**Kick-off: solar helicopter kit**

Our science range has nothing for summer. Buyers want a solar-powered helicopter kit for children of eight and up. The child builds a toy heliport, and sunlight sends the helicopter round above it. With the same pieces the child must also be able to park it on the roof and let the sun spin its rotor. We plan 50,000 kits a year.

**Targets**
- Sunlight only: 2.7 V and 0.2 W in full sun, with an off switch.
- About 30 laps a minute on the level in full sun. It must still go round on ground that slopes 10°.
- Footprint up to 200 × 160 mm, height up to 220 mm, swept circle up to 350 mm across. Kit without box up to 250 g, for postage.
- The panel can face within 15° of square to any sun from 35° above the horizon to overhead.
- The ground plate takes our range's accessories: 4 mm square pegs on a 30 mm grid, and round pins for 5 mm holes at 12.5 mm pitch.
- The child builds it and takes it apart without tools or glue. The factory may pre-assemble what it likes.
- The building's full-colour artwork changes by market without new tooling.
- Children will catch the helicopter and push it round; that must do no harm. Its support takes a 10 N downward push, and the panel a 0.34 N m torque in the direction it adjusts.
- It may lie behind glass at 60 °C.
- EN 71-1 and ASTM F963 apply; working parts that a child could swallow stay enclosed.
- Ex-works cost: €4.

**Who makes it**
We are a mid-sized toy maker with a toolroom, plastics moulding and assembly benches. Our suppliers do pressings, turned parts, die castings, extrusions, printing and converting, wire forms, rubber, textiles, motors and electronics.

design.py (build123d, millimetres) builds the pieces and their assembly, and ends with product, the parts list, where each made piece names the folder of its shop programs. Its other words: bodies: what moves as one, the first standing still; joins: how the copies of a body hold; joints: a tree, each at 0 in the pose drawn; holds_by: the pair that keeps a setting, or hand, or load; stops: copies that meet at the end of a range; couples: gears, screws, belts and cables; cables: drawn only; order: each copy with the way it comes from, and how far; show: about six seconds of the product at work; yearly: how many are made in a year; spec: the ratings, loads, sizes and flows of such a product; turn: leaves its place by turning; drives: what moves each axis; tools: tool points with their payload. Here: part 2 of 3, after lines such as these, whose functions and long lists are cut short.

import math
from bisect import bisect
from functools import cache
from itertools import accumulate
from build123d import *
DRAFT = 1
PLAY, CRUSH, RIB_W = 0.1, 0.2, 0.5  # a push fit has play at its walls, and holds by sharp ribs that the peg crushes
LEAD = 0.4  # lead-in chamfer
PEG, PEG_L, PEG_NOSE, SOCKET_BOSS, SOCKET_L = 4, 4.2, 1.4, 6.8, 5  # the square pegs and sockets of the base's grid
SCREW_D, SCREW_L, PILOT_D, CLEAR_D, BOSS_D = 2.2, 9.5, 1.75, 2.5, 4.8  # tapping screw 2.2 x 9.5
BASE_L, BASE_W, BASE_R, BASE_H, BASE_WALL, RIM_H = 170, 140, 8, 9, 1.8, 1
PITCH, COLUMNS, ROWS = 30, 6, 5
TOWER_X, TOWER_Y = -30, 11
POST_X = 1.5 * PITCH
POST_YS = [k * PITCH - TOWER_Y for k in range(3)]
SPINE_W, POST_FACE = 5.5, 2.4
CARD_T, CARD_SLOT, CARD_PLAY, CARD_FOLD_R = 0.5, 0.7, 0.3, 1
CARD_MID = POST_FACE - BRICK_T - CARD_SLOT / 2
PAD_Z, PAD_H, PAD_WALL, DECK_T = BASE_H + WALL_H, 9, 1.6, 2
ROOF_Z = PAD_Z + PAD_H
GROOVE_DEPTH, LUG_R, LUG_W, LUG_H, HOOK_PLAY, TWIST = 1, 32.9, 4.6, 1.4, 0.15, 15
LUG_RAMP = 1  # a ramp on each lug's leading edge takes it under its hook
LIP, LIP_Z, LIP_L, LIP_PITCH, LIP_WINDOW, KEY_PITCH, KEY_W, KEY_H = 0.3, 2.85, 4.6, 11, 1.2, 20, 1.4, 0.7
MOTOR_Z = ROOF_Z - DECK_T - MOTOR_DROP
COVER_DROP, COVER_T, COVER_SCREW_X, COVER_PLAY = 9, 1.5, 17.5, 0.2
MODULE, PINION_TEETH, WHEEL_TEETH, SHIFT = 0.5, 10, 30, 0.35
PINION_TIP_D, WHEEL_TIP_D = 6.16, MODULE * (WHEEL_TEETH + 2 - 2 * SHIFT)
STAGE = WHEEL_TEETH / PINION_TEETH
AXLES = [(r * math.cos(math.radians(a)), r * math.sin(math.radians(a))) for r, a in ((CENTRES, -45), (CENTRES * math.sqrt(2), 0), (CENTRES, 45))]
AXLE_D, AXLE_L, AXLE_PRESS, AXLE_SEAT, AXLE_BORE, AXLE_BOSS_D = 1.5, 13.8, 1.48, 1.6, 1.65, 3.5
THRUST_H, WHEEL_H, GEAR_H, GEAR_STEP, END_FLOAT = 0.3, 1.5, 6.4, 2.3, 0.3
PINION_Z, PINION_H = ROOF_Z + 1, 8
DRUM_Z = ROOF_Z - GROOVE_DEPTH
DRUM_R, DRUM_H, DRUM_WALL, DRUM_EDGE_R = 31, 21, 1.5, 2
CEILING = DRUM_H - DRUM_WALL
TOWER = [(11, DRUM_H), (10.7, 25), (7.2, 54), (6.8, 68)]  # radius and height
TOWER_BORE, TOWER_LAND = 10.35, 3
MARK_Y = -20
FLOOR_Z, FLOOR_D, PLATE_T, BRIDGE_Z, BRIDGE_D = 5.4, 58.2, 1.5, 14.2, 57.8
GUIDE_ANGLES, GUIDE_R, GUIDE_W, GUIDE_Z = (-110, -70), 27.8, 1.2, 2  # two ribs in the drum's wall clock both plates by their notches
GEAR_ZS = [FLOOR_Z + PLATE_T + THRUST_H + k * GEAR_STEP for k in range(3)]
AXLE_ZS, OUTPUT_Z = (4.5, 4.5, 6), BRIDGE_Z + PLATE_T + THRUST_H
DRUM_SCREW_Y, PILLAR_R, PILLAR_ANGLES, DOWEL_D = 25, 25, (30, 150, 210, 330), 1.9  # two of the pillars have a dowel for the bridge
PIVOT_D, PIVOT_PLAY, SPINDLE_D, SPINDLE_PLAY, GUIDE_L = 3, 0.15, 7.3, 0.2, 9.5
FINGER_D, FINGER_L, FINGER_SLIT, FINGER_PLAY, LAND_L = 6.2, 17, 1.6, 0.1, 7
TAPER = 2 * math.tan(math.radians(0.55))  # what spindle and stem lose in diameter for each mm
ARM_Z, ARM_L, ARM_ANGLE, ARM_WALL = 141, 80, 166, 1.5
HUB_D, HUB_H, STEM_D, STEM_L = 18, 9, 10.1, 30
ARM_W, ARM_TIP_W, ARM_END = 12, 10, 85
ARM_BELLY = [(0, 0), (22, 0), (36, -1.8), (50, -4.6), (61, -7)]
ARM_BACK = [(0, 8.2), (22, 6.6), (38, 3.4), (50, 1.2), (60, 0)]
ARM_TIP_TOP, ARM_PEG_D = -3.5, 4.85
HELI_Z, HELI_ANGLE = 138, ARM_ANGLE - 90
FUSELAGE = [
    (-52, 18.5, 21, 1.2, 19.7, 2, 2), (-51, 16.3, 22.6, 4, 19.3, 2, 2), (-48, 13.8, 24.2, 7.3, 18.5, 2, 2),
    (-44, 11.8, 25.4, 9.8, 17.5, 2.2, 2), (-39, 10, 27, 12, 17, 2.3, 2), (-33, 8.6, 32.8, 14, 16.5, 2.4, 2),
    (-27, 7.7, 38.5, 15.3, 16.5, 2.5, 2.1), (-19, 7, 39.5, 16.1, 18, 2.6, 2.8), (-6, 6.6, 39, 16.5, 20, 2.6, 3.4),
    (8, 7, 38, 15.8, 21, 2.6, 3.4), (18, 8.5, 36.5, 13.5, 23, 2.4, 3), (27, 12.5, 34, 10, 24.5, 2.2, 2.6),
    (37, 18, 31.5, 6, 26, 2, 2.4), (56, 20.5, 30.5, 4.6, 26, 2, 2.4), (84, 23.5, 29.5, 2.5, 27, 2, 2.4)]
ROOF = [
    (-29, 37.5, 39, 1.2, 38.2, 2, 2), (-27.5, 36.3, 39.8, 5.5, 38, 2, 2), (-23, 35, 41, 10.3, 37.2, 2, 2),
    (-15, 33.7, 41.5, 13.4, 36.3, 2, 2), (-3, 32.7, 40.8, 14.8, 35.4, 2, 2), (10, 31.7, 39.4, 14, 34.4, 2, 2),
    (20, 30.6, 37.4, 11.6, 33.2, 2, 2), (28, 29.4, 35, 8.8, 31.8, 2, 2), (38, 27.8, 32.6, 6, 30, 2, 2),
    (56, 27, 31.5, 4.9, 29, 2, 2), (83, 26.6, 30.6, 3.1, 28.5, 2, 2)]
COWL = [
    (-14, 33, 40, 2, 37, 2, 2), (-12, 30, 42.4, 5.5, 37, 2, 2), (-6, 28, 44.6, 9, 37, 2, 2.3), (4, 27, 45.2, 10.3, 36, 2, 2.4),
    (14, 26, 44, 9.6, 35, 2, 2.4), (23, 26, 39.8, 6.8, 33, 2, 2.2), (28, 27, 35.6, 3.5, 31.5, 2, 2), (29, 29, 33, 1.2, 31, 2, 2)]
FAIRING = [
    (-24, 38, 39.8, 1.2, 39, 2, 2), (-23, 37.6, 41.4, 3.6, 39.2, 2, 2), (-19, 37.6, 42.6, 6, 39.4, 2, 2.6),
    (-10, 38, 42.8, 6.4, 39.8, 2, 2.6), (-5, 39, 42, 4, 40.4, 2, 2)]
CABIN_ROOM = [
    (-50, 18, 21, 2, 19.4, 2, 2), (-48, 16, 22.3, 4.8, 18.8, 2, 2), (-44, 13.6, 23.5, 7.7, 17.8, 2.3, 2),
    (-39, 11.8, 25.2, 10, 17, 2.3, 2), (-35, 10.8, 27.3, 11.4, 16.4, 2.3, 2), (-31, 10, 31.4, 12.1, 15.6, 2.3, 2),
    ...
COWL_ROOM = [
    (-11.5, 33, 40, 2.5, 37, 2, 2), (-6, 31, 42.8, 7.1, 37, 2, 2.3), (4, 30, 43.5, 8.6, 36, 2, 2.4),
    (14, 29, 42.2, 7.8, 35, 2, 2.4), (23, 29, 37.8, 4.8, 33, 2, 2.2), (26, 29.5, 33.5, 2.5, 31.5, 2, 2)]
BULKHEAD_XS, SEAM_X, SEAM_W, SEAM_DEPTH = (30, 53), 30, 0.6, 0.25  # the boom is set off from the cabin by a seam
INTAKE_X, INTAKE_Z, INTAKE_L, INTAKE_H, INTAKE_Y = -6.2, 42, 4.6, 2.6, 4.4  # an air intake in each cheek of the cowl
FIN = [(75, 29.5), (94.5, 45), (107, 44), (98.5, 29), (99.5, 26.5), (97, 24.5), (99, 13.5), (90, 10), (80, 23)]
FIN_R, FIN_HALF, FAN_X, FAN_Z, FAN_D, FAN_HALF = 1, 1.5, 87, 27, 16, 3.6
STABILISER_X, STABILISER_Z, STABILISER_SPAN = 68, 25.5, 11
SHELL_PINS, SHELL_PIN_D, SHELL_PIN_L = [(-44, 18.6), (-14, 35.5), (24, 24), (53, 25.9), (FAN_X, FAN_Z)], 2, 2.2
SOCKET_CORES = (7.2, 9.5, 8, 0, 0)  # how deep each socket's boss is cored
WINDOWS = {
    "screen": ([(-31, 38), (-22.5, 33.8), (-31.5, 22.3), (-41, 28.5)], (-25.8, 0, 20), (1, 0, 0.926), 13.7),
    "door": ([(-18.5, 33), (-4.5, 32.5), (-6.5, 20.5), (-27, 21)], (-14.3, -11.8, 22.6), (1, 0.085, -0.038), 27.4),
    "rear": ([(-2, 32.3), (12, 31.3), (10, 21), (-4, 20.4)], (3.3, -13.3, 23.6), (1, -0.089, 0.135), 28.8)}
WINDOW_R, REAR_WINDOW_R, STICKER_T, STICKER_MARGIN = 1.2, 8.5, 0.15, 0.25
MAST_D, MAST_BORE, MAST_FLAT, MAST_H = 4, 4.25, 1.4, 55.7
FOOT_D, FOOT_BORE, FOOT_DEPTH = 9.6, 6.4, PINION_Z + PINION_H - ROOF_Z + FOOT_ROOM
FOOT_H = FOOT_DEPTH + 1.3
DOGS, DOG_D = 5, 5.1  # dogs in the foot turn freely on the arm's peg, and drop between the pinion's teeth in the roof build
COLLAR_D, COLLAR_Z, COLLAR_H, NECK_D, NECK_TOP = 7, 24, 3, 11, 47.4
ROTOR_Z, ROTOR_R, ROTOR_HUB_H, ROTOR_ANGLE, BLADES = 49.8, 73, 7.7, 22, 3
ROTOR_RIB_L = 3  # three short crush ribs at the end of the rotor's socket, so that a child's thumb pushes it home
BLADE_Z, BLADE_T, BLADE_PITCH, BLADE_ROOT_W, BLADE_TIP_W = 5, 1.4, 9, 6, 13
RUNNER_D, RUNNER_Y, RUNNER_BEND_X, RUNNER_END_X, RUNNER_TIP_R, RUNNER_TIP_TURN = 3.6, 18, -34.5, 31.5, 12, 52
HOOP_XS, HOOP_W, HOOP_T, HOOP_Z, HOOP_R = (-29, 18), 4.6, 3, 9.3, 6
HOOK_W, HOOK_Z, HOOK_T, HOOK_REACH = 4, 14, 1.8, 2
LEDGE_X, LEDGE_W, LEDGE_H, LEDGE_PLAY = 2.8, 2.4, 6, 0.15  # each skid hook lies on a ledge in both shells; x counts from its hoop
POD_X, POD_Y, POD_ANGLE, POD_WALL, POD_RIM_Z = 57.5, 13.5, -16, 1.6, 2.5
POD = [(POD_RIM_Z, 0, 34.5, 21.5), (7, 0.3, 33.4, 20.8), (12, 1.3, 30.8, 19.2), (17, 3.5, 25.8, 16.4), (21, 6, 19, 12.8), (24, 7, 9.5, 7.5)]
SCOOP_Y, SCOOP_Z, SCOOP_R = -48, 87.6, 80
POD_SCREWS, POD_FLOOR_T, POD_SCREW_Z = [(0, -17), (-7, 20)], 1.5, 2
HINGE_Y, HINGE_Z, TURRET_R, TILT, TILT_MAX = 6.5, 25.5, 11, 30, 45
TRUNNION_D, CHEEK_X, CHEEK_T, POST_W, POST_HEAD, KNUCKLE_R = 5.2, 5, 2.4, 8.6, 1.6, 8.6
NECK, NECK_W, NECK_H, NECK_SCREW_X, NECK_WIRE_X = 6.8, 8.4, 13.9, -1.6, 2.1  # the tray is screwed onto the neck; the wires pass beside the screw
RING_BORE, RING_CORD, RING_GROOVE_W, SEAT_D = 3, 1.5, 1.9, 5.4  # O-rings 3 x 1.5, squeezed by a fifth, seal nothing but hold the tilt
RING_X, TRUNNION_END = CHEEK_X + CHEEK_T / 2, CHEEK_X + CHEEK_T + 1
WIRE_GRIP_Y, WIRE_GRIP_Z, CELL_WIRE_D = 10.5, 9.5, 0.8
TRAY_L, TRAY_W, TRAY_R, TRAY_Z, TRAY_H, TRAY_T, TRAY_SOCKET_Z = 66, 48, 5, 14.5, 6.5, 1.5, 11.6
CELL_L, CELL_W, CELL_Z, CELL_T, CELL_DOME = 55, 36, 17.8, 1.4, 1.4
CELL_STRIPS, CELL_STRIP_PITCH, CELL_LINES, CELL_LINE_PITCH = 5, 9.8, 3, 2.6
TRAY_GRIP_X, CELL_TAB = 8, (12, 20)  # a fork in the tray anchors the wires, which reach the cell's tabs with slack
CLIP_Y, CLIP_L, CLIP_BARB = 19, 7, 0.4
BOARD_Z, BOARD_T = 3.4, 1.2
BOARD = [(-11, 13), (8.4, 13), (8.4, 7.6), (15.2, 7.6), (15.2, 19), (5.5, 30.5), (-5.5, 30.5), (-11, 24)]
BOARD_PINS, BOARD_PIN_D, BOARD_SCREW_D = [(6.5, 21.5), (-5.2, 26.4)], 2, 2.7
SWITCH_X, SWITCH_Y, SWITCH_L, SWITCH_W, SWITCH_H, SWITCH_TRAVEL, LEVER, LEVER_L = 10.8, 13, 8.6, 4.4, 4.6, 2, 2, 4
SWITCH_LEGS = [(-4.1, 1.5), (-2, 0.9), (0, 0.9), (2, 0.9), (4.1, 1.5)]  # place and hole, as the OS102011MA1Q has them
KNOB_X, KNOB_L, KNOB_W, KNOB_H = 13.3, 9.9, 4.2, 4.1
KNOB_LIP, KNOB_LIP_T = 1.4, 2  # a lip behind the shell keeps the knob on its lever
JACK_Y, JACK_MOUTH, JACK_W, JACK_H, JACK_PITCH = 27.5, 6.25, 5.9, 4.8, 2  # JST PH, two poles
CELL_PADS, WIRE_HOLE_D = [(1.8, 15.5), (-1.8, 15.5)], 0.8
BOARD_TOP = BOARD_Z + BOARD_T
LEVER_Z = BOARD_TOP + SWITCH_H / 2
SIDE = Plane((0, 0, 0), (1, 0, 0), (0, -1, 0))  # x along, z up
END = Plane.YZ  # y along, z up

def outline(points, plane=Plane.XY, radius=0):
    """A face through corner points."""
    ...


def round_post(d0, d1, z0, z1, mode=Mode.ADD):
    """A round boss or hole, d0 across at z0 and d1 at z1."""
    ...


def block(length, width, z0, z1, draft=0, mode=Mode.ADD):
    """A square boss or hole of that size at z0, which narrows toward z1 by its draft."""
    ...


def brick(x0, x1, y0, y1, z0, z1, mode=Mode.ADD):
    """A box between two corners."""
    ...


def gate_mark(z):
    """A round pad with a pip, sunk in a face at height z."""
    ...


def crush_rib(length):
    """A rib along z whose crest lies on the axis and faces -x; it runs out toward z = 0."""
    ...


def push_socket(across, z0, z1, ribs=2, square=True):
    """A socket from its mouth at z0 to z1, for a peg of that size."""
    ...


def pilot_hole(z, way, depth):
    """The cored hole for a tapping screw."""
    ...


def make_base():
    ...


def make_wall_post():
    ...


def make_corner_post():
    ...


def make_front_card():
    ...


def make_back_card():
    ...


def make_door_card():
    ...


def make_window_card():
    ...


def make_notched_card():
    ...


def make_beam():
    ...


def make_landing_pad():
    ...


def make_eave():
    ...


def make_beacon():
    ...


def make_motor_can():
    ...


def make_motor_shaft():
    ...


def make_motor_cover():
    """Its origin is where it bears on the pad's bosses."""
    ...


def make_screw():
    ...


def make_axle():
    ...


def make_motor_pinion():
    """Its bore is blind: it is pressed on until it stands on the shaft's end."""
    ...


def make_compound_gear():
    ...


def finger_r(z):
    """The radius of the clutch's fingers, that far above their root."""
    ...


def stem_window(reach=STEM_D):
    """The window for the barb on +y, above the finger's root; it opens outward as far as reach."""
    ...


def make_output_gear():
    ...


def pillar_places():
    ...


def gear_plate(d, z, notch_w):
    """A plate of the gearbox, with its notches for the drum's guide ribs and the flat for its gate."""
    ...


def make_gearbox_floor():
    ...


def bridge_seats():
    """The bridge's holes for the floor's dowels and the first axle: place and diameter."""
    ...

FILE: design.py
def make_gear_bridge():
    top = BRIDGE_Z + PLATE_T
    with BuildPart() as bridge:
        gear_plate(BRIDGE_D, BRIDGE_Z, GUIDE_W + 0.7)
        round_post(5, 4.8, top, OUTPUT_Z)
        round_post(PIVOT_D, PIVOT_D - 0.1, OUTPUT_Z, OUTPUT_Z + 4)
        chamfer(bridge.edges().group_by(Axis.Z)[-1], LEAD)
        with Locations(AXLES[0]):  # a boss that keeps the first gear down
            round_post(AXLE_BOSS_D, AXLE_BOSS_D - 0.1, BRIDGE_Z, GEAR_ZS[0] + GEAR_H + END_FLOAT)
            round_post(AXLE_BORE + 0.6, AXLE_BORE, GEAR_ZS[0] + GEAR_H + END_FLOAT, BRIDGE_Z, Mode.SUBTRACT)
        for place, d in bridge_seats():
            with Locations(place):
                round_post(d, d, BRIDGE_Z, top, Mode.SUBTRACT)
        with Locations(pillar_places()[::2]):
            round_post(DOWEL_D + PLAY + 0.5, DOWEL_D + PLAY, BRIDGE_Z, BRIDGE_Z + 0.25, Mode.SUBTRACT)
        with Locations(AXLES[1:]):
            round_post(PINION_TIP_D + 1.2, PINION_TIP_D + 1.3, BRIDGE_Z, top, Mode.SUBTRACT)
        with GridLocations(0, 2 * DRUM_SCREW_Y, 1, 2):
            round_post(BOSS_D + 0.45, BOSS_D + 0.45, BRIDGE_Z, top, Mode.SUBTRACT)
            round_post(BOSS_D + 0.45 + 2 * LEAD, BOSS_D + 0.45, top, top - LEAD, Mode.SUBTRACT)
    return bridge.part


def drum_profile(inset):
    """The drum and tower, that far inside their outer face."""
    top_r = DRUM_R - DRUM_H * math.tan(math.radians(1.4))
    points = [(0, 0), (DRUM_R - inset, 0), (top_r - inset, DRUM_H - inset), (TOWER[0][0] - inset, DRUM_H - inset)]
    face = outline(points + [(r - inset, z) for r, z in TOWER[1:]] + [(0, TOWER[-1][1])], SIDE)
    return face.fillet_2d(DRUM_EDGE_R - inset, face.vertices().sort_by_distance((top_r, 0, DRUM_H))[:1])


def make_drum():
    top, land = TOWER[-1][1], TOWER[-1][1] - TOWER_LAND
    gear_top = GEAR_ZS[2] + GEAR_H + END_FLOAT
    with BuildPart() as fittings:
        # Ribs in the tower's foot keep the output wheel down; one of them caps the first axle, and one carries the third's seat
        for angle in range(45, 360, 90):
            ends = [outline([(r, -t), (12, -t), (12, t), (r, t)], Plane.XY.offset(z)) for r, t, z in ((6.1, 0.5, gear_top), (5.75, 0.85, 54))]
            loft([Rot(0, 0, angle) * e for e in ends], ruled=True)
        with Locations(AXLES[2]):
            round_post(AXLE_BOSS_D, AXLE_BOSS_D + 0.6, gear_top, 45)
        with Locations(AXLES[1]):
            round_post(AXLE_BOSS_D, AXLE_BOSS_D + 0.2, gear_top - GEAR_STEP, DRUM_H)
        with GridLocations(0, 2 * DRUM_SCREW_Y, 1, 2):
            round_post(BOSS_D - 2 * LEAD, BOSS_D, FLOOR_Z + PLATE_T, FLOOR_Z + PLATE_T + LEAD)
            round_post(BOSS_D, BOSS_D + 0.35, FLOOR_Z + PLATE_T + LEAD, DRUM_H)
        # The guide ribs start with a point, and have clocked the plates before a boss or an axle meets its hole
        guide = [(GUIDE_R + 1.4, 0.25, GUIDE_Z), (GUIDE_R, GUIDE_W / 2, FLOOR_Z - 1), (GUIDE_R - 0.2, GUIDE_W / 2 + 0.2, DRUM_H)]
        for angle in GUIDE_ANGLES:
            loft([Rot(0, 0, angle) * outline([(r, -t), (DRUM_R, -t), (DRUM_R, t), (r, t)], Plane.XY.offset(z)) for r, t, z in guide], ruled=True)
        with Locations([place * Pos(2, 0) for place in pillar_places()]):
            block(7, 1.3, DRUM_H, BRIDGE_Z + PLATE_T, DRAFT)
        revolve(drum_profile(DRUM_WALL / 2), Axis.Z, mode=Mode.INTERSECT)
    with BuildPart() as lugs:
        with BuildSketch():
            with PolarLocations(LUG_R - 1.4, 4):
                RectangleRounded(2.8, LUG_W, 0.6)
            Circle(LUG_R, mode=Mode.INTERSECT)
        extrude(amount=LUG_H)
        ramp = outline([(LUG_W / 2 - LUG_RAMP, LUG_H), (LUG_W / 2, LUG_H), (LUG_W / 2, LUG_H - LEAD)], END)
        with PolarLocations(0, 4):
            add(Solid.extrude(ramp, (LUG_R, 0, 0)), mode=Mode.SUBTRACT)
    with BuildPart() as drum:
        revolve(drum_profile(0), Axis.Z)
        revolve(drum_profile(DRUM_WALL).split(Plane.XY.offset(land), Keep.BOTTOM), Axis.Z, mode=Mode.SUBTRACT)
        round_post(TOWER_BORE, TOWER_BORE, land, top, Mode.SUBTRACT)
        round_post(TOWER_BORE + 0.7, TOWER_BORE, top, top - 0.35, Mode.SUBTRACT)
        add(fittings.part)
        for place, axle_z, gear_z in list(zip(AXLES, AXLE_ZS, GEAR_ZS))[1:]:
            mouth = gear_z + GEAR_H + END_FLOAT
            with Locations(place):
                round_post(AXLE_SEAT + 0.7, AXLE_SEAT, mouth, mouth + 0.3, Mode.SUBTRACT)
                round_post(AXLE_SEAT, AXLE_SEAT, mouth, axle_z + AXLE_L + 0.2, Mode.SUBTRACT)
        with Locations((0, MARK_Y)):
            gate_mark(DRUM_H)
        with GridLocations(0, 2 * DRUM_SCREW_Y, 1, 2):
            pilot_hole(FLOOR_Z + PLATE_T, 1, CEILING - FLOOR_Z - PLATE_T)
        add(lugs.part)
    return drum.part


# ---------------------------------------------------------------- arm


def arm_side(rise, drop):
    """The arm seen from the side, its back lowered by drop and its belly raised by rise."""
    belly = [(x, z + rise) for x, z in ARM_BELLY]
    back = [(x - drop * (x == ARM_BACK[-1][0]), z - drop) for x, z in ARM_BACK]
    tip = ARM_TIP_TOP - drop
    with BuildSketch(SIDE) as side:
        with BuildLine():
            Spline(belly)
            Polyline(belly[-1], (ARM_END + 1, belly[-1][1]), (ARM_END + 1, tip), (back[-1][0] + 0.1, tip), back[-1])
            Spline(back)
            Line(back[0], belly[0])
        make_face()
    return side.sketch


def arm_plan(inset):
    """The arm seen from above, at its lowest."""
    plan = outline([(0, inset - ARM_W / 2), (ARM_END - inset, inset - ARM_TIP_W / 2), (ARM_END - inset, ARM_TIP_W / 2 - inset), (0, ARM_W / 2 - inset)], Plane.XY.offset(-8))
    return plan.fillet_2d(3 - inset, plan.vertices().group_by(Axis.X)[-1])


def arm_beam(inset):
    with BuildPart() as beam:
        extrude(arm_plan(inset), 18, taper=DRAFT)
        extrude(arm_side(-3 * bool(inset), inset), 8, both=True, mode=Mode.INTERSECT)
        if not inset:
            crest = beam.faces().filter_by(lambda f: f.normal_at().Z > 0.9 and f.center().X < ARM_BACK[-1][0]).edges()
            fillet(crest.filter_by(lambda e: e.length > 20), 1)
    return beam.part


def make_arm():
    seat = HELI_Z - ARM_Z
    runner_x = ARM_L - RUNNER_Y
    with BuildPart() as arm:
        round_post(HUB_D, HUB_D - 0.3, 0, HUB_H)
        fillet(arm.edges().group_by(Axis.Z)[-1], 0.8)
        add(arm_beam(0))
        add(arm_beam(ARM_WALL).cut(Solid.make_cylinder(HUB_D / 2 - 0.1, 30, Plane.XY.offset(-15)).fuse(
            Solid.make_cone(HUB_D / 2 - 0.2, HUB_D / 2 + 0.3, 9))), mode=Mode.SUBTRACT)
        round_post(HUB_D - 2 * ARM_WALL, HUB_D - 2 * ARM_WALL - 0.3, -1, HUB_H - 2, Mode.SUBTRACT)
        round_post(HUB_D - 4, HUB_D - 4.4, HUB_H, HUB_H - 0.5, Mode.SUBTRACT)
        round_post(3.8, 3.4, HUB_H - 0.5, HUB_H)  # the pad for its sprue
        # Stem: it slides over the output gear's spindle, and stands on the tips of the clutch's fingers
        round_post(STEM_D + 0.1, STEM_D - 0.62, HUB_H - 2, -STEM_L)
        bore, root = SPINDLE_D + SPINDLE_PLAY, GUIDE_L - STEM_L
        start, end = root + FINGER_L - LAND_L, root + FINGER_L
        throat, lands = bore - TAPER * (start - 1.5 + STEM_L), [2 * finger_r(z - root) + FINGER_PLAY for z in (start, end)]
        round_post(bore, throat, -STEM_L, start - 1.5, Mode.SUBTRACT)
        round_post(bore + 0.5, bore - 0.1, -STEM_L, 0.3 - STEM_L, Mode.SUBTRACT)
        round_post(throat, lands[0], start - 1.5, start, Mode.SUBTRACT)
        round_post(*lands, start, end, Mode.SUBTRACT)
        with PolarLocations(0, 2):
            add(Pos(0, 0, root) * stem_window(), mode=Mode.SUBTRACT)
        round_post(4.4, 4.1, end, HUB_H - 2, Mode.SUBTRACT)
        # Saddle whose four crush ribs grip the inner skid, and the peg that the mast turns on
        x0, x1, top = runner_x - (RUNNER_D + PLAY) / 2, runner_x + (RUNNER_D + PLAY) / 2, ARM_BACK[-1][1]
        with Locations((runner_x, 0)):
            block(RUNNER_D + 2.8, 8, ARM_TIP_TOP - 0.5, top, 2)
        jaws = [(x0, seat), (x1, seat), (x1, top - LEAD), (x1 + 2 * LEAD, top + LEAD), (x0 - 2 * LEAD, top + LEAD), (x0, top - LEAD)]
        extrude(outline(jaws, SIDE), 6, both=True, mode=Mode.SUBTRACT)
        with Locations([Plane((runner_x, y, top - 0.1), (1, 0, 0), (0, 0, -1)) for y in (-2.5, 2.5)]):
            with PolarLocations((RUNNER_D - CRUSH) / 2, 2):
                add(crush_rib(top - seat))
        with Locations((ARM_L, 0)):
            round_post(ARM_PEG_D + 0.05, ARM_PEG_D - 0.12, ARM_TIP_TOP, seat + FOOT_DEPTH - 1)
            round_post(ARM_PEG_D - 0.12, 2, seat + FOOT_DEPTH - 1, seat + FOOT_DEPTH)
            round_post(2.2, 2, ARM_TIP_TOP - ARM_WALL, seat + FOOT_DEPTH - 2, Mode.SUBTRACT)
    return arm.part


# ---------------------------------------------------------------- helicopter


def half_section(x, z0, z1, half, crest, below, above):
    """A cross-section from keel to ridge; it starts just past the parting plane and leans in for draft."""
    fine = []
    for k in range(201):
        turn = math.pi * k / 200
        power, reach = (below, z0 - crest) if k < 100 else (above, z1 - crest)
        out = math.sin(turn) ** (2 / power) if 0 < k < 200 else 0
        fine.append(Vector(x, (half + 0.3) * out - 0.3, crest + reach * (1 - 0.05 * out) * abs(math.cos(turn)) ** (2 / power)))
    run = [0, *accumulate((b - a).length for a, b in zip(fine, fine[1:]))]
    spots = [(bisect(run, s := run[-1] * k / 12) - 1, s) for k in range(1, 12)]
    points = [fine[0], *(fine[i] + (fine[i + 1] - fine[i]) * ((s - run[i]) / (run[i + 1] - run[i])) for i, s in spots), fine[-1]]
    ways = [Vector(0, way, 0.06).normalized() * (run[-1] / 12) for way in (1, -1)]
    return Wire([Edge.make_spline(points, ways, parameters=list(range(13)), scale=False), Edge.make_line(points[-1], points[0])])


def even(rows, count):
    """Rows at even steps, on curves that pass through the given ones and never overshoot them."""
    steps = [math.hypot(b[0] - a[0], max(abs(v - u) for u, v in zip(a[1:4], b[1:4]))) for a, b in zip(rows, rows[1:])]
    rates = [[(v - u) / h for u, v in zip(a, b)] for a, b, h in zip(rows, rows[1:], steps)]
    slopes = [rates[0], *([2 * p * q / (p + q) if p * q > 0 else 0 for p, q in zip(a, b)] for a, b in zip(rates, rates[1:])), rates[-1]]
    out = []
    for i in range(count):
        s, k = i * sum(steps) / (count - 1), 0
        while k < len(steps) - 1 and s > steps[k]:
            s, k = s - steps[k], k + 1
        t, h = s / steps[k], steps[k]
        out.append([(1 + 2 * t) * (1 - t) ** 2 * a + t * (1 - t) ** 2 * h * p + t * t * (3 - 2 * t) * b + t * t * (t - 1) * h * q
                    for a, b, p, q in zip(rows[k], rows[k + 1], slopes[k], slopes[k + 1])])
    return out


def hull(rows, count, grow=0):
    """The +y half of a smooth body through rows, grown by so much all round."""
    rows = [[x, z0 - grow, z1 + grow, half + grow, *rest] for x, z0, z1, half, *rest in even(rows, count)]
    rows[0][0], rows[-1][0] = rows[0][0] - grow, rows[-1][0] + grow
    return Solid.make_loft([half_section(*r) for r in rows]).split(Plane.XZ, Keep.BOTTOM)


@cache
def cabin_room(grow=0):
    return hull(CABIN_ROOM, 40, grow).fuse(hull(COWL_ROOM, 14, grow))


def side_plane(x=0, z=0, y=0):
    """A plane whose normal is the shell's pull, +y; its own x is the helicopter's, and its y points down."""
    return Plane((x, y, z), (1, 0, 0), (0, 1, 0))


def window_cylinder(name, extra=0):
    _, point, way, radius = WINDOWS[name]
    way = Vector(way).normalized()
    seam = way.cross(Vector(0, -1, 0) if name == "screen" else Vector(0, 0, 1))
    return Solid.make_cylinder(radius + extra, 80, Plane(Vector(point) - way * 40, seam, way))


def window_prism(name, margin=0):
    face = outline(WINDOWS[name][0], SIDE)
    corners = face.vertices().sort_by_distance(SIDE.from_local_coords(WINDOWS[name][0][2]))
    face = face.fillet_2d(REAR_WINDOW_R if name == "rear" else WINDOW_R, corners[:1])
    face = face.fillet_2d(WINDOW_R, [face.vertices().sort_by_distance(corner)[0] for corner in corners[1:]])
    face = Face(face.outer_wire().offset_2d(-margin)) if margin else face
    return Solid.extrude(Pos(0, -20 if name == "screen" else 8) * face, (0, 40, 0))


def hoop_tunnel(x, wall):
    """The arch that a skid hoop passes through; with a wall, the rib round it."""
    width, top = HOOP_W + 0.2 + 2 * wall, HOOP_Z + HOOP_T + 0.1 + wall
    arch = outline([(x - width / 2, 0), (x + width / 2, 0), (x + width / 2, top), (x - width / 2, top)], SIDE, 1.9 + wall)
    wider = outline([(x - width / 2 - 0.3, 0), (x + width / 2 + 0.3, 0), (x + width / 2 + 0.3, top + 0.3), (x - width / 2 - 0.3, top + 0.3)], SIDE.offset(-18), 2.2 + wall)
    return Solid.make_loft([arch.outer_wire(), wider.outer_wire()], ruled=True)


def hook_side(x, play=0):
    """A skid hook seen from the side; it points away from the mast."""
    way, half, z0 = math.copysign(1, x), HOOP_W / 2 + play, HOOP_Z + 0.1
    points = [(-half, z0), (half, z0), (half + 0.1, HOOK_Z - play), (half + HOOK_REACH, HOOK_Z - play), (half + HOOK_REACH, HOOK_Z + HOOK_T + play), (-0.4 - play, HOOK_Z + HOOK_T + play), (-half, HOOP_Z + HOOP_T - 1)]
    return outline([(x + way * u, z) for u, z in points], SIDE)


@cache
def body_skin():
    """The right half of the body, still solid."""
    with BuildPart() as skin:
        add(hull(FUSELAGE, 40))
        add(hull(ROOF, 24))
        add(hull(COWL, 18))
        add(hull(FAIRING, 12))
        with BuildSketch(END.offset(SEAM_X - SEAM_W / 2)):
            Rectangle(40, 100)
        slab = extrude(amount=SEAM_W, mode=Mode.PRIVATE)
        add(slab.cut(hull(FUSELAGE, 40, -SEAM_DEPTH)).cut(hull(ROOF, 24, -SEAM_DEPTH)), mode=Mode.SUBTRACT)
        with BuildSketch(side_plane(INTAKE_X, INTAKE_Z, INTAKE_Y)):
            SlotOverall(INTAKE_L, INTAKE_H, rotation=-20)
        extrude(amount=6, taper=-2, mode=Mode.SUBTRACT)
    return skin.part


@cache
def shell_half(boss_d):
    """The right half of the body, with bosses that wide for its pins or sockets."""
    with BuildPart() as fittings:
        for z in (COLLAR_Z - END_FLOAT - 0.7, COLLAR_Z + COLLAR_H + END_FLOAT + 0.7):
            with Locations(side_plane(0, z)):
                block(10, 1.4, 0, 17, -0.7)
        with Locations([side_plane(x, z) for x, z in SHELL_PINS[:4]]):
            round_post(boss_d, boss_d + 0.4, 0, 16)
        with Locations([side_plane(x, 26, 0.3) for x in BULKHEAD_XS]):
            block(1, 20, 0, 10, -0.7)
        for x in HOOP_XS:
            add(hoop_tunnel(x, 1.2))
            with Locations(side_plane(x + math.copysign(LEDGE_X, x), HOOK_Z - LEDGE_PLAY - LEDGE_H / 2)):
                block(LEDGE_W, LEDGE_H, 0, 17, -0.7)
        add(cabin_room(0.5), mode=Mode.INTERSECT)
    with BuildPart() as trim:
        revolve(outline([(0, 43), (NECK_D / 2, 43), (NECK_D / 2, NECK_TOP - 0.8), (NECK_D / 2 - 0.6, NECK_TOP - 0.2), (MAST_BORE / 2, NECK_TOP), (0, NECK_TOP)], SIDE), Axis.Z, 180)
        fin = outline(FIN, SIDE, FIN_R)
        extrude(fin if fin.normal_at().Y > 0 else -fin, FIN_HALF, taper=25)
        with Locations(side_plane(FAN_X, FAN_Z)):
            round_post(FAN_D + 1, FAN_D - 0.6, 0, FAN_HALF - 0.6)
            round_post(10.4, 9.4, FAN_HALF - 0.6, FAN_HALF - 1.6, Mode.SUBTRACT)
        with Locations(side_plane(STABILISER_X, STABILISER_Z)):
            block(8, 2.4, 2.4, STABILISER_SPAN, 2)
        with Locations(side_plane(16, 38.6) * Rot(0, 0, 14)):  # exhaust
            block(7, 3.6, 4, 9.8, 4)
            block(4, 1.2, 9.8, 9.2, 4, Mode.SUBTRACT)
    with BuildPart() as shell:
        add(body_skin())
        add(trim.part)
        with Locations(side_plane(FAN_X, FAN_Z)):
            round_post(5.4, 4.6, 0, FAN_HALF + 0.3)
        add(cabin_room(), mode=Mode.SUBTRACT)
        add(fittings.part)
        round_post(MAST_BORE, MAST_BORE, 15, NECK_TOP + 1, Mode.SUBTRACT)
        round_post(FOOT_D + 0.6, FOOT_D + 0.6, 0, 12, Mode.SUBTRACT)
        for x in HOOP_XS:
            add(hoop_tunnel(x, 0), mode=Mode.SUBTRACT)
            extrude(hook_side(x, 0.1), HOOK_W / 2 + 0.1, dir=(0, 1, 0), mode=Mode.SUBTRACT)
        for name in WINDOWS:
            add(window_prism(name).cut(window_cylinder(name)), mode=Mode.SUBTRACT)
    return shell.part


def make_right_shell():
    with BuildPart() as shell:
        add(shell_half(SHELL_PIN_D + 2.2))
        for (x, z), depth in zip(SHELL_PINS, SOCKET_CORES):
            with Locations(side_plane(x, z)):
                push_socket(SHELL_PIN_D, 0, SHELL_PIN_L + 0.3, 3, square=False)
                if depth:
                    round_post(1.7, 1.55, SHELL_PIN_L + 0.3, depth, Mode.SUBTRACT)
    return shell.part


def make_left_shell():
    with BuildPart() as shell:
        add(shell_half(SHELL_PIN_D + 0.6).mirror(Plane.XZ))
        with Locations([side_plane(x, z) for x, z in SHELL_PINS]):
            round_post(SHELL_PIN_D, SHELL_PIN_D, 0, SHELL_PIN_L - 0.3)
            round_post(SHELL_PIN_D, SHELL_PIN_D - LEAD, SHELL_PIN_L - 0.3, SHELL_PIN_L)
    return shell.part


def sticker(name, left=False):
    """A glazing sticker as it lies in its seat."""
    with BuildPart() as film:
        add(window_cylinder(name, STICKER_T))
        add(window_cylinder(name), mode=Mode.SUBTRACT)
        add(window_prism(name, STICKER_MARGIN), mode=Mode.INTERSECT)
        if left:
            mirror(about=Plane.XZ, mode=Mode.REPLACE)
    return film.part


def make_windscreen_sticker():
    return sticker("screen")


def make_right_door_sticker():
    return sticker("door")


def make_left_door_sticker():
    return sticker("door", left=True)


def make_right_rear_sticker():
    return sticker("rear")


def make_left_rear_sticker():
    return sticker("rear", left=True)


def make_mast():
    foot, bore, rod, collar = FOOT_D / 2, FOOT_BORE / 2, MAST_D / 2, COLLAR_D / 2
    points = [(0, FOOT_DEPTH), (bore, FOOT_DEPTH), (bore + 0.1, 0), (foot, 0), (foot, FOOT_H - 0.5), (rod, FOOT_H + 0.5)]
    points += [(rod, COLLAR_Z), (collar, COLLAR_Z + 0.1), (collar, COLLAR_Z + COLLAR_H - 0.1), (rod, COLLAR_Z + COLLAR_H)]
    points += [(rod, MAST_H - LEAD), (rod - LEAD, MAST_H), (0, MAST_H)]
    with BuildPart() as mast:
        revolve(outline(points, SIDE), Axis.Z)
        ends = [outline([(r, -w), (bore + 0.3, -w - 0.45), (bore + 0.3, w + 0.45), (r, w)], Plane.XY.offset(z)).outer_wire()
                for r, w, z in ((DOG_D / 2 + 0.05, 0.12, 0), (DOG_D / 2 - 0.05, 0.21, FOOT_DEPTH))]
        with PolarLocations(0, DOGS):
            add(Solid.make_loft(ends, ruled=True))
        round_post(FOOT_BORE + 0.8, DOG_D - 0.2, 0, 1.1, Mode.SUBTRACT)
        brick(-rod, rod, MAST_FLAT, rod, ROTOR_Z, MAST_H, Mode.SUBTRACT)
    return mast.part


def blade_plane():
    return Plane((0, 0, BLADE_Z), (1, 0, 0), (0, -math.sin(math.radians(BLADE_PITCH)), math.cos(math.radians(BLADE_PITCH))))


def make_rotor():
    root, tip, depth, bore = BLADE_ROOT_W / 2, BLADE_TIP_W / 2, MAST_H - ROTOR_Z, MAST_D + PLAY
    with BuildPart() as blade:
        with BuildSketch():
            with BuildLine():
                FilletPolyline((ROTOR_R - 3, -tip), (17, -tip + 2), (3, -root + 0.3), radius=20)
                Line((3, -root + 0.3), (3, root - 0.3))
                FilletPolyline((3, root - 0.3), (17, tip - 2), (ROTOR_R - 3, tip), radius=20)
                ThreePointArc((ROTOR_R - 3, tip), (ROTOR_R, 0), (ROTOR_R - 3, -tip))
            make_face()
        extrude(amount=10)
        with Locations(blade_plane()):
            Box(2 * ROTOR_R + 2, 20, BLADE_T, mode=Mode.INTERSECT)
    with BuildPart() as rotor:
        revolve(outline([(0, 0), (4.2, 0), (4.35, 3.4), (5.5, 3.6), (5.5, 6.4), (4.6, ROTOR_HUB_H - 0.3), (2, ROTOR_HUB_H), (0, ROTOR_HUB_H)], SIDE), Axis.Z)
        with PolarLocations(0, BLADES):
            add(blade.part)
        round_post(bore + TAPER * depth, bore, 0, depth, Mode.SUBTRACT)
        round_post(bore + 0.6, bore, 0, 0.3, Mode.SUBTRACT)
        with Locations((0, MAST_FLAT + PLAY / 2 + 0.6)):  # the flat that the mast drives it by
            block(MAST_D, 1.2, depth, LEAD, 0.55)
        with Locations([Rot(0, 0, 90 + 120 * k) * Pos(r - CRUSH / 2, 0, depth - ROTOR_RIB_L) for k, r in enumerate((MAST_FLAT, MAST_D / 2, MAST_D / 2))]):
            add(crush_rib(ROTOR_RIB_L))
    return rotor.part


def runner_path(y):
    z, turn = RUNNER_D / 2, math.radians(RUNNER_TIP_TURN)
    tip = (RUNNER_BEND_X - RUNNER_TIP_R * math.sin(turn), y, z + RUNNER_TIP_R * (1 - math.cos(turn)))
    return Wire([Edge.make_line((RUNNER_END_X, y, z), (RUNNER_BEND_X, y, z)), Edge.make_tangent_arc((RUNNER_BEND_X, y, z), (-1, 0, 0), tip)])


def hoop_path(x):
    """The underside of a hoop."""
    foot = RUNNER_Y - RUNNER_D / 2 + 0.1
    with BuildLine(END.offset(x)) as path:
        FilletPolyline((-foot, 1.4), (1.3 - foot, HOOP_Z), (foot - 1.3, HOOP_Z), (foot, 1.4), radius=HOOP_R)
    return path.wire()

def make_skids():
    with BuildPart() as runner:
        with BuildSketch(Plane((RUNNER_END_X, 0, RUNNER_D / 2), (0, 1, 0), (-1, 0, 0))):
            Circle(RUNNER_D / 2)
        sweep(path=runner_path(0))
        fillet(runner.faces().filter_by(GeomType.PLANE).edges(), 1.5)
    with BuildPart() as hoop:
        path = hoop_path(0)
        start, way = min(((path @ t, (path % t) * (1 - 2 * t)) for t in (0, 1)), key=lambda end: end[0].Y)
        with BuildSketch(Plane(start, (1, 0, 0), way)):
            Rectangle(HOOP_W, HOOP_T, align=(Align.CENTER, Align.MAX))
            fillet(vertices().group_by(Axis.Y)[0], 2)
        sweep(path=path)
    with BuildPart() as skids:
        with GridLocations(0, 2 * RUNNER_Y, 1, 2):
            add(runner.part)
        with GridLocations(KEY_PITCH, 2 * RUNNER_Y, 2, 2):  # notches for the ribs at the pad's rails
            block(KEY_W + 0.2, RUNNER_D + 2, 0, KEY_H + 0.1, 20, Mode.SUBTRACT)
        with Locations([(HOOP_XS[1], s * (RUNNER_Y + RUNNER_D / 2 - 1)) for s in (-1, 1)]):  # a flat for the gate
            block(3, 2, RUNNER_D / 2, RUNNER_D + 0.4, DRAFT)
        for x in HOOP_XS:
            add(Pos(x, 0) * hoop.part)
            sides = Solid.make_loft([Wire.make_rect(20, HOOK_W - k, Plane((x, 0, z))) for k, z in ((0, HOOP_Z), (0.3, HOOK_Z + HOOK_T))], ruled=True)
            add(Solid.extrude(Pos(0, -HOOK_W) * hook_side(x), (0, 2 * HOOK_W, 0)) & sides)
    return skids.part


# ---------------------------------------------------------------- solar unit


def pod_dome(wall):
    """The pod with its scoop and hinge turret; with a wall, the room inside."""
    rows = []
    for k, (z, centre, length, width) in enumerate(POD):
        lean = math.radians(75) * (k / (len(POD) - 1)) ** 1.3  # how far the wall has turned toward the crown
        rows.append((z - wall * math.sin(lean), centre, length - wall * math.cos(lean), width - wall * math.cos(lean)))
    r = TURRET_R - wall
    with BuildPart() as dome:
        for z, centre, length, width in rows:
            with BuildSketch(Plane((0, centre, z))):
                Ellipse(length, width, rotation=90)
        loft()
        add(Solid.make_cylinder(SCOOP_R + wall, 60, Plane((-30, SCOOP_Y, SCOOP_Z), (0, 0, 1), (1, 0, 0))), mode=Mode.SUBTRACT)
        with BuildSketch(Plane((0, HINGE_Y, HINGE_Z), (0, 1, 0), (1, 0, 0))):
            with BuildLine():
                Polyline((0, r), (0, -12), (r + 0.6, -12), (r, 0))
                RadiusArc((r, 0), (0, r), -r)
            make_face()
        revolve(axis=Axis((0, HINGE_Y, 0), (0, 0, 1)))
        if not wall:
            fillet(dome.faces().filter_by(GeomType.CYLINDER).edges().sort_by(Axis.Y)[:1], 2)
    return dome.part


def neck_slot():
    """The way of the panel's neck through the turret; its ends are the hinge's stops."""
    half, reach = NECK / 2, 16
    lean = Vector(0, -math.sin(math.radians(TILT_MAX)), math.cos(math.radians(TILT_MAX)))
    front = Vector(0, -lean.Z, lean.Y) * half
    points = [(half, 0), (half, reach), ((front + lean * reach).Y, reach), ((front + lean * reach).Y, (front + lean * reach).Z), (front.Y, front.Z)]
    return Solid.extrude(outline([(HINGE_Y + y, HINGE_Z + z) for y, z in points], END.offset(-NECK_W / 2 - 0.25)), (NECK_W + 0.5, 0, 0))


def hinge_seat():
    """The round seat of the trunnions, through both posts and both cheeks."""
    return Solid.make_cylinder(SEAT_D / 2, 18, Plane((-9, HINGE_Y, HINGE_Z), (0, 1, 0), (1, 0, 0)))


def wire_fork(z0, z1, top):
    """A fork from z0 to top, with a flared mouth, that pinches the cell's two wires side by side in x at height z1."""
    slot = 1.8 * CELL_WIRE_D
    block(slot + 3.4, 1.4, z0, top, DRAFT)
    block(slot, 3, z1 - CELL_WIRE_D / 2, top, -DRAFT, Mode.SUBTRACT)
    block(slot, 3, top - 0.6, top, -40, Mode.SUBTRACT)


def pod_notches(play=0):
    """The openings in the pod's rim for the switch knob and the socket."""
    with BuildPart() as notches:
        with Locations((20, SWITCH_Y)):
            block(12, KNOB_W + SWITCH_TRAVEL + 0.9 - 2 * play, 0, LEVER_Z + KNOB_H / 2 + 0.3, DRAFT)
        with Locations((0, JACK_Y + 6)):
            block(JACK_W + 0.8 - 2 * play, 12, 0, BOARD_TOP + JACK_H + 0.2, DRAFT)
    return notches.part


def make_pod_shell():
    with BuildPart() as fittings:
        with Locations([(s * RING_X, HINGE_Y) for s in (-1, 1)]):
            # The cheeks take the heads of the floor's posts, and close the O-rings' seats from above
            block(CHEEK_T, 24, HINGE_Z, HINGE_Z + TURRET_R, -0.7)
            block(2 * CHEEK_T, POST_W + 0.3, HINGE_Z, HINGE_Z + POST_HEAD + 0.1, DRAFT, Mode.SUBTRACT)
            block(2 * CHEEK_T, POST_W + 1.3, HINGE_Z, HINGE_Z + 0.6, 45, Mode.SUBTRACT)
        add(hinge_seat(), mode=Mode.SUBTRACT)
        for place, z in zip(POD_SCREWS, (BOARD_Z, BOARD_TOP)):
            with Locations(place):
                round_post(BOSS_D, BOSS_D + 0.5, z, 22)
        with Locations((0, -9.5)):  # a rib under the scoop
            block(1, 13, 11.5, 24, -DRAFT)
        add(pod_dome(POD_WALL / 2), mode=Mode.INTERSECT)
    with BuildPart() as shell:
        add(pod_dome(0))
        add(pod_dome(POD_WALL), mode=Mode.SUBTRACT)
        add(fittings.part)
        add(neck_slot(), mode=Mode.SUBTRACT)
        for place, z, depth in zip(POD_SCREWS, (BOARD_Z, BOARD_TOP), (8.8, 12.5)):
            with Locations(place):
                pilot_hole(z, 1, depth)
        add(pod_notches(), mode=Mode.SUBTRACT)
    return shell.part


def make_pod_floor():
    _, _, length, width = POD[0]
    lip = POD_WALL + 0.3
    with BuildPart() as sills:  # they close the notches under knob and socket
        with BuildSketch(Plane.XY.offset(POD_RIM_Z)):
            Ellipse(width - 0.4, length - 0.4)
            Ellipse(width - lip - 0.4, length - lip - 0.4, mode=Mode.SUBTRACT)
        extrude(amount=BOARD_TOP - 0.1 - POD_RIM_Z)
        add(sills.part & pod_notches(0.15), mode=Mode.REPLACE)
    with BuildPart() as floor:
        for z, less in ((0, 0.6), (1, 0), (POD_RIM_Z, 0.08)):
            with BuildSketch(Plane.XY.offset(z)):
                Ellipse(width - less, length - less)
        loft(ruled=True)
        with BuildSketch(Plane.XY.offset(POD_RIM_Z)):
            Ellipse(width - lip, length - lip)
        extrude(amount=BOARD_Z - POD_RIM_Z)
        with BuildSketch(Plane.XY.offset(POD_FLOOR_T)):
            Ellipse(width - lip - 1, length - lip - 1)
        extrude(amount=3, mode=Mode.SUBTRACT)
        add(sills.part)
        # Forked posts: the trunnions are pushed down into them, and are held by their squeezed O-rings
        head = HINGE_Z + POST_HEAD
        for s in (-1, 1):
            with Locations((s * RING_X, HINGE_Y)):
                block(CHEEK_T, POST_W, head, POD_FLOOR_T, -0.55)
                block(2 * CHEEK_T, SEAT_D, HINGE_Z, head, -0.55, Mode.SUBTRACT)
                block(2 * CHEEK_T, SEAT_D, head - 0.8, head, -30, Mode.SUBTRACT)
            gusset = [[(s * CHEEK_X + s, HINGE_Y + v) for v in (-t, t)] + [(s * x, HINGE_Y + v) for v in (t, -t)] for x, t in ((9.4, 0.8), (CHEEK_X + CHEEK_T + 0.4, 0.55))]
            loft([outline(g, Plane.XY.offset(z)) for g, z in zip(gusset, (POD_FLOOR_T, 17))], ruled=True)
        add(hinge_seat(), mode=Mode.SUBTRACT)
        with Locations((0, WIRE_GRIP_Y)):
            wire_fork(POD_FLOOR_T, WIRE_GRIP_Z, WIRE_GRIP_Z + 2.5)
        with Locations(POD_SCREWS):
            round_post(7.4, 7, POD_FLOOR_T, BOARD_Z)
            round_post(4.9, 4.7, 0, POD_SCREW_Z, Mode.SUBTRACT)
            round_post(CLEAR_D, CLEAR_D, POD_SCREW_Z, BOARD_Z, Mode.SUBTRACT)
        with Locations(BOARD_PINS):
            round_post(3.6, 3.4, POD_FLOOR_T, BOARD_Z)
            round_post(BOARD_PIN_D, BOARD_PIN_D - 0.05, BOARD_Z, BOARD_TOP)
            round_post(BOARD_PIN_D - 0.05, BOARD_PIN_D - 0.8, BOARD_TOP, BOARD_TOP + 0.8)
        with Locations((SWITCH_X + 2.4, SWITCH_Y + 1)):
            block(1.2, 6, POD_FLOOR_T, BOARD_Z, DRAFT)
    return floor.part


def make_knuckle():
    """Its origin is on the hinge's axis, and its neck points along z."""
    with BuildPart() as pocket:
        block(2 * CHEEK_X - 3.8, 16, 0, KNUCKLE_R, DRAFT)
        Sphere(KNUCKLE_R - 1.6, mode=Mode.INTERSECT)
    with BuildPart() as knuckle:
        block(2 * CHEEK_X - 0.6, 20, 0, KNUCKLE_R, DRAFT)
        Sphere(KNUCKLE_R, mode=Mode.INTERSECT)
        block(NECK_W + 0.15, NECK + 0.15, 3, NECK_H, 0.55)
        chamfer(knuckle.edges().group_by(Axis.Z)[-1], 0.3)
        add(pocket.part, mode=Mode.SUBTRACT)
        with Locations([Plane((0, 0, 0), (0, 1, 0), (s, 0, 0)) for s in (-1, 1)]):
            round_post(TRUNNION_D, TRUNNION_D, CHEEK_X - 1.7, TRUNNION_END - 0.3)
            round_post(TRUNNION_D, TRUNNION_D - 0.6, TRUNNION_END - 0.3, TRUNNION_END)
            round_post(SEAT_D, SEAT_D, RING_X - RING_GROOVE_W / 2, RING_X + RING_GROOVE_W / 2, Mode.SUBTRACT)
            round_post(RING_BORE, RING_BORE, RING_X - RING_GROOVE_W / 2, RING_X + RING_GROOVE_W / 2)
        with Locations((NECK_SCREW_X, 0)):
            round_post(BOSS_D - 0.6, BOSS_D - 0.4, 3.6, KNUCKLE_R)
            pilot_hole(NECK_H, -1, SCREW_L - TRAY_T + 1)
        with Locations((NECK_WIRE_X, 0)):
            block(1.6, 3.6, 4, NECK_H, 0.55, Mode.SUBTRACT)
    return knuckle.part


def make_o_ring():
    with BuildPart() as ring:
        Torus((RING_BORE + RING_CORD) / 2, RING_CORD / 2)
    return ring.part


def make_panel_tray():
    floor, top, middle = TRAY_Z + TRAY_T, TRAY_Z + TRAY_H, TRAY_Z + TRAY_H / 2
    fence_x, fence_y, lip = CELL_W / 2 + 0.1, CELL_L / 2 + 0.1, CELL_Z + CELL_T + 0.05
    with BuildPart() as tray:
        for way in (1, -1):
            with BuildSketch(Plane.XY.offset(middle)):
                RectangleRounded(TRAY_W - 0.8, TRAY_L - 0.8, TRAY_R)
            extrude(amount=way * TRAY_H / 2, taper=3)
        fillet(tray.edges().group_by(Axis.Z)[0], 2)
        fillet(tray.edges().group_by(Axis.Z)[-1], 1.2)
        for way in (1, -1):  # a raised panel in the middle of each side
            block(TRAY_W, 28, middle, middle + way * 2.4, 3)
            block(26, TRAY_L, middle, middle + way * 2.4, 3)
        with BuildSketch(Plane.XY.offset(top)):
            RectangleRounded(TRAY_W - 5.6, TRAY_L - 5.6, TRAY_R - 2.4)
        extrude(amount=floor - top, taper=2, mode=Mode.SUBTRACT)
        # Fence and ledge for the cell
        block(2 * fence_x + 2.4, 2 * fence_y + 2.4, floor, lip + 0.5, DRAFT)
        block(2 * fence_x, 2 * fence_y, CELL_Z, top, -DRAFT, Mode.SUBTRACT)
        block(2 * fence_x - 1.6, 2 * fence_y - 1.6, floor, CELL_Z, -DRAFT, Mode.SUBTRACT)
        # Four clips, each over a window in the floor, and on a tongue of it that springs with the clip
        for turn in (0, 180):
            with Locations([Rot(0, 0, turn) * Pos(0, s * CLIP_Y) for s in (-1, 1)]):
                brick(fence_x - 1.5, fence_x + 1.5, -CLIP_L / 2, CLIP_L / 2, floor, top, Mode.SUBTRACT)
                brick(fence_x - 1.8, fence_x + 0.08, -CLIP_L / 2, CLIP_L / 2, TRAY_Z, floor, Mode.SUBTRACT)
                barb = fence_x - 0.1 - CLIP_BARB
                side = [(fence_x + 0.08, floor), (fence_x + 1.1, floor), (fence_x + 0.92, top), (fence_x + 0.1, top), (barb, lip + 0.5), (barb, lip), (fence_x, lip)]
                add(Solid.extrude(outline(side, SIDE.offset(CLIP_L / 2)), (0, CLIP_L, 0)))
                with Locations([(fence_x + 0.4, s * (CLIP_L / 2 + 0.55)) for s in (-1, 1)]):
                    block(4.4, 1.2, TRAY_Z + TRAY_T / 2, top, -DRAFT, Mode.SUBTRACT)
                    block(4.4, 1.2, TRAY_Z + TRAY_T / 2, TRAY_Z, -DRAFT, Mode.SUBTRACT)
        # Socket for the neck, a well for the screw's head, and the way and fork for the wires
        block(NECK_W + 3.3, NECK + 3.3, TRAY_Z, TRAY_SOCKET_Z, DRAFT)
        block(NECK_W + 0.08, NECK + 0.08, NECK_H, TRAY_SOCKET_Z, -DRAFT, Mode.SUBTRACT)
        block(NECK_W + 0.8, NECK + 0.8, TRAY_SOCKET_Z, TRAY_SOCKET_Z + LEAD, 45, Mode.SUBTRACT)
        block(NECK_W, NECK - 1, NECK_H + TRAY_T, floor, -20, Mode.SUBTRACT)
        with Locations((NECK_SCREW_X, 0)):
            round_post(CLEAR_D, CLEAR_D, NECK_H, floor, Mode.SUBTRACT)
        with Locations((NECK_WIRE_X + 0.3, 0)):
            block(2.2, 3.4, NECK_H, floor, -DRAFT, Mode.SUBTRACT)
        with Locations(Pos(TRAY_GRIP_X, 0) * Rot(0, 0, 90)):
            wire_fork(floor, floor + 0.2 + CELL_WIRE_D / 2, CELL_Z - 0.05)
    return tray.part


def make_solar_cell():
    with BuildPart() as cell:
        block(CELL_W, CELL_L, 0, CELL_T)
        block(CELL_W - 1.4, CELL_L - 1.4, CELL_T, CELL_T + CELL_DOME, 62)
        with GridLocations(0, CELL_STRIP_PITCH, 1, CELL_STRIPS):  # five strips in series, each with the fingers of its grid
            with GridLocations(0, CELL_LINE_PITCH, 1, CELL_LINES):
                block(CELL_W - 8, 0.25, CELL_T + CELL_DOME, CELL_T + CELL_DOME - 0.15, mode=Mode.SUBTRACT)
    return cell.part


def make_switch_board():
    with BuildPart() as board:
        with BuildSketch():
            add(outline(BOARD, radius=1))
            for places, d in (([POD_SCREWS[1]], BOARD_SCREW_D), (BOARD_PINS, BOARD_PIN_D + 0.1), (CELL_PADS, WIRE_HOLE_D), ([(s * JACK_PITCH / 2, JACK_Y) for s in (-1, 1)], 0.75)):
                with Locations(places):
                    Circle(d / 2, mode=Mode.SUBTRACT)
            for y, d in SWITCH_LEGS:
                with Locations((SWITCH_X, SWITCH_Y + y)):
                    Circle(d / 2, mode=Mode.SUBTRACT)
        extrude(amount=BOARD_T)
    return board.part


def make_switch_case():
    with BuildPart() as case:
        block(SWITCH_W, SWITCH_L, 0, SWITCH_H)
        reach, z = (LEVER + SWITCH_TRAVEL) / 2, SWITCH_H / 2
        brick(-1, SWITCH_W / 2, -reach, reach, z - LEVER / 2 - 0.05, z + LEVER / 2 + 0.05, Mode.SUBTRACT)
        brick(-1, 1, -reach, reach, z - 1.55, z + 1.55, Mode.SUBTRACT)
        for y, d in SWITCH_LEGS:
            with Locations((0, y)):
                round_post(d - 0.1, d - 0.1, 0, -2.8)
    return case.part


def make_switch_slider():
    with BuildPart() as slider:
        brick(-0.95, SWITCH_W / 2 + LEVER_L, -LEVER / 2, LEVER / 2, -LEVER / 2, LEVER / 2)
        brick(-0.95, 0.95, -LEVER / 2, LEVER / 2, -1.5, 1.5)
    return slider.part


def make_switch_knob():
    """Its z is the lever's direction."""
    depth = SWITCH_X + SWITCH_W / 2 + LEVER_L - KNOB_X
    with BuildPart() as knob:
        block(KNOB_W, KNOB_H, 0, KNOB_L, DRAFT)
        fillet(knob.edges().group_by(Axis.Z)[-1], 0.4)
        brick(-KNOB_W / 2, KNOB_W / 2, 0, KNOB_H / 2 + KNOB_LIP, 0, KNOB_LIP_T)
        push_socket(LEVER, 0, depth, 4)
        round_post(1.5, 1.4, depth, KNOB_L - 1.5, Mode.SUBTRACT)
    return knob.part


def make_socket():
    with BuildPart() as socket:
        brick(-JACK_W / 2, JACK_W / 2, -1.35, JACK_MOUTH, 0, JACK_H)
        brick(-2.35, 2.35, 1.2, JACK_MOUTH, 0.6, 4, Mode.SUBTRACT)
        brick(-0.6, 0.6, 2, JACK_MOUTH, 4, JACK_H, Mode.SUBTRACT)
        with GridLocations(JACK_PITCH, 0, 2, 1):
            round_post(0.65, 0.65, 0, -2.8)
    return socket.part


def make_plug():
    with BuildPart() as plug:
        brick(-2.37, 2.37, 1.2, JACK_MOUTH, 0.6, 4)
        brick(-0.5, 0.5, 2.5, JACK_MOUTH, 4, 4.6)
        brick(-2.9, 2.9, JACK_MOUTH, JACK_MOUTH + 2.6, 0.15, 4.65)
    return plug.part


# ---------------------------------------------------------------- places

HOUSE = Pos(TOWER_X, TOWER_Y)
DRUM_AT = HOUSE * Pos(0, 0, DRUM_Z)
ARM_AT = HOUSE * Pos(0, 0, ARM_Z) * Rot(0, 0, ARM_ANGLE)
HELI_AT = ARM_AT * Pos(ARM_L, 0, HELI_Z - ARM_Z) * Rot(0, 0, HELI_ANGLE - ARM_ANGLE)
MAST_AT = HELI_AT * Rot(0, 0, ROTOR_ANGLE - HELI_ANGLE)
POD_AT = Pos(POD_X, POD_Y, BASE_H) * Rot(0, 0, POD_ANGLE)
PANEL_AT = POD_AT * Pos(0, HINGE_Y, HINGE_Z) * Rot(TILT, 0, 0)
JACK_AT = POD_AT * Pos(0, JACK_Y, BOARD_TOP)
LEVER_AT = POD_AT * Pos(SWITCH_X, SWITCH_Y - SWITCH_TRAVEL / 2, LEVER_Z)  # switched on; here the shell also passes the knob
HEAD_DOWN = Rot(180, 0, 0)


def gear_angles():
    """How the motor pinion and the first, second and third gear stand so that their teeth mesh with the output wheel."""
    angles, wheel, turn = [], (0, 0), ARM_ANGLE
    for pinion in (*AXLES[::-1], (0, 0)):
        line = math.degrees(math.atan2(pinion[1] - wheel[1], pinion[0] - wheel[0]))
        turn = line + 180 + 180 / PINION_TEETH - STAGE * (turn - line)
        angles.append(turn % 360)
        wheel = pinion
    return angles[::-1]


def card_at(x, y, turn):
    """A flat card standing in the wall whose middle line passes through x, y."""
    return HOUSE * Pos(x, y, BASE_H) * Rot(0, 0, turn) * Rot(90, 0, 0) * Pos(0, 0, -CARD_T / 2)


def point(place, x=0, y=0, z=0):
    return [round(v, 3) for v in (place * Pos(x, y, z)).position]


def way(place, x=0, y=0, z=0):
    return [round(v, 5) for v in (place * Pos(x, y, z)).position - place.position]


WALL_X, WALL_SHIFT = POST_X + CARD_MID, (SPINE_W - PEG) / 4
NOTCHED_Y = POST_YS[1] + PITCH / 2 + WALL_SHIFT

if __name__ == "__main__":
    wall_post, corner_post, eave, beacon = make_wall_post(), make_corner_post(), make_eave(), make_beacon()
    screw, axle, compound_gear, o_ring = make_screw(), make_axle(), make_compound_gear(), make_o_ring()
    pinion_angle, *compound_angles = gear_angles()
    assembly = Compound(children=[
        Location((0, 0, 0)) * make_base(),  # Base-1
        *[HOUSE * Pos(s * POST_X, y, BASE_H) * Rot(0, 0, 90 - 90 * s) * wall_post for s, y in ((1, POST_YS[0]), (1, POST_YS[1]), (-1, POST_YS[0]))],  # Wall post
        *[HOUSE * Pos(s * POST_X, POST_YS[2], BASE_H) * Rot(0, 0, 45 - 45 * s) * corner_post for s in (1, -1)],  # Corner post
        HOUSE * Pos(0, 0, BASE_H) * make_front_card(),  # Front card-1
        card_at(0, POST_YS[2] + CARD_MID, 180) * make_back_card(),  # Back card-1
        card_at(-WALL_X, POST_YS[1] + WALL_SHIFT, -90) * make_door_card(),  # Door card-1
        card_at(WALL_X, POST_YS[0] + PITCH / 2, 90) * make_window_card(),  # Window card-1
        card_at(WALL_X, NOTCHED_Y, 90) * make_notched_card(),  # Notched card-1
        HOUSE * Pos(0, POST_YS[2], PAD_Z) * make_beam(),  # Beam-1
        HOUSE * Pos(0, 0, PAD_Z) * make_landing_pad(),  # Landing pad-1
        *[HOUSE * Pos(s * POST_X, POST_YS[1], ROOF_Z) * eave for s in (1, -1)],  # Eave
        *[HOUSE * Pos(s * POST_X, POST_YS[0], ROOF_Z) * beacon for s in (1, -1)],  # Beacon
        HOUSE * Pos(0, 0, MOTOR_Z) * make_motor_can(),  # Motor can-1
        HOUSE * Pos(0, 0, MOTOR_Z) * make_motor_shaft(),  # Motor shaft-1
        HOUSE * Pos(0, 0, PINION_Z) * Rot(0, 0, pinion_angle) * make_motor_pinion(),  # Motor pinion-1
        HOUSE * Pos(0, 0, MOTOR_Z - COVER_DROP) * make_motor_cover(),  # Motor cover-1
        *[HOUSE * Pos(s * COVER_SCREW_X, 0, MOTOR_Z - COVER_DROP - COVER_T) * HEAD_DOWN * screw for s in (1, -1)],  # Screw
        DRUM_AT * make_gearbox_floor(),  # Gearbox floor-1
        *[DRUM_AT * Pos(x, y, z) * axle for (x, y), z in zip(AXLES, AXLE_ZS)],  # Axle
        *[DRUM_AT * Pos(x, y, z) * Rot(0, 0, a) * compound_gear for (x, y), z, a in zip(AXLES, GEAR_ZS, compound_angles)],  # Compound gear
        DRUM_AT * make_gear_bridge(),  # Gear bridge-1
        DRUM_AT * Pos(0, 0, OUTPUT_Z) * Rot(0, 0, ARM_ANGLE) * make_output_gear(),  # Output gear-1
        DRUM_AT * make_drum(),  # Drum-1
        *[DRUM_AT * Pos(0, s * DRUM_SCREW_Y, FLOOR_Z) * HEAD_DOWN * screw for s in (1, -1)],  # Screw
        ARM_AT * make_arm(),  # Arm-1
        HELI_AT * make_right_shell(),  # Right shell-1
        HELI_AT * make_left_shell(),  # Left shell-1
        HELI_AT * make_skids(),  # Skids-1
        HELI_AT * make_windscreen_sticker(),  # Windscreen sticker-1
        HELI_AT * make_right_door_sticker(),  # Right door sticker-1
        HELI_AT * make_left_door_sticker(),  # Left door sticker-1
        HELI_AT * make_right_rear_sticker(),  # Right rear sticker-1
        HELI_AT * make_left_rear_sticker(),  # Left rear sticker-1
        MAST_AT * make_mast(),  # Mast-1
        MAST_AT * Pos(0, 0, ROTOR_Z) * make_rotor(),  # Rotor-1
        POD_AT * make_pod_floor(),  # Pod floor-1
        POD_AT * make_pod_shell(),  # Pod shell-1
        *[POD_AT * Pos(x, y, POD_SCREW_Z) * HEAD_DOWN * screw for x, y in POD_SCREWS],  # Screw
        POD_AT * Pos(0, 0, BOARD_Z) * make_switch_board(),  # Switch board-1
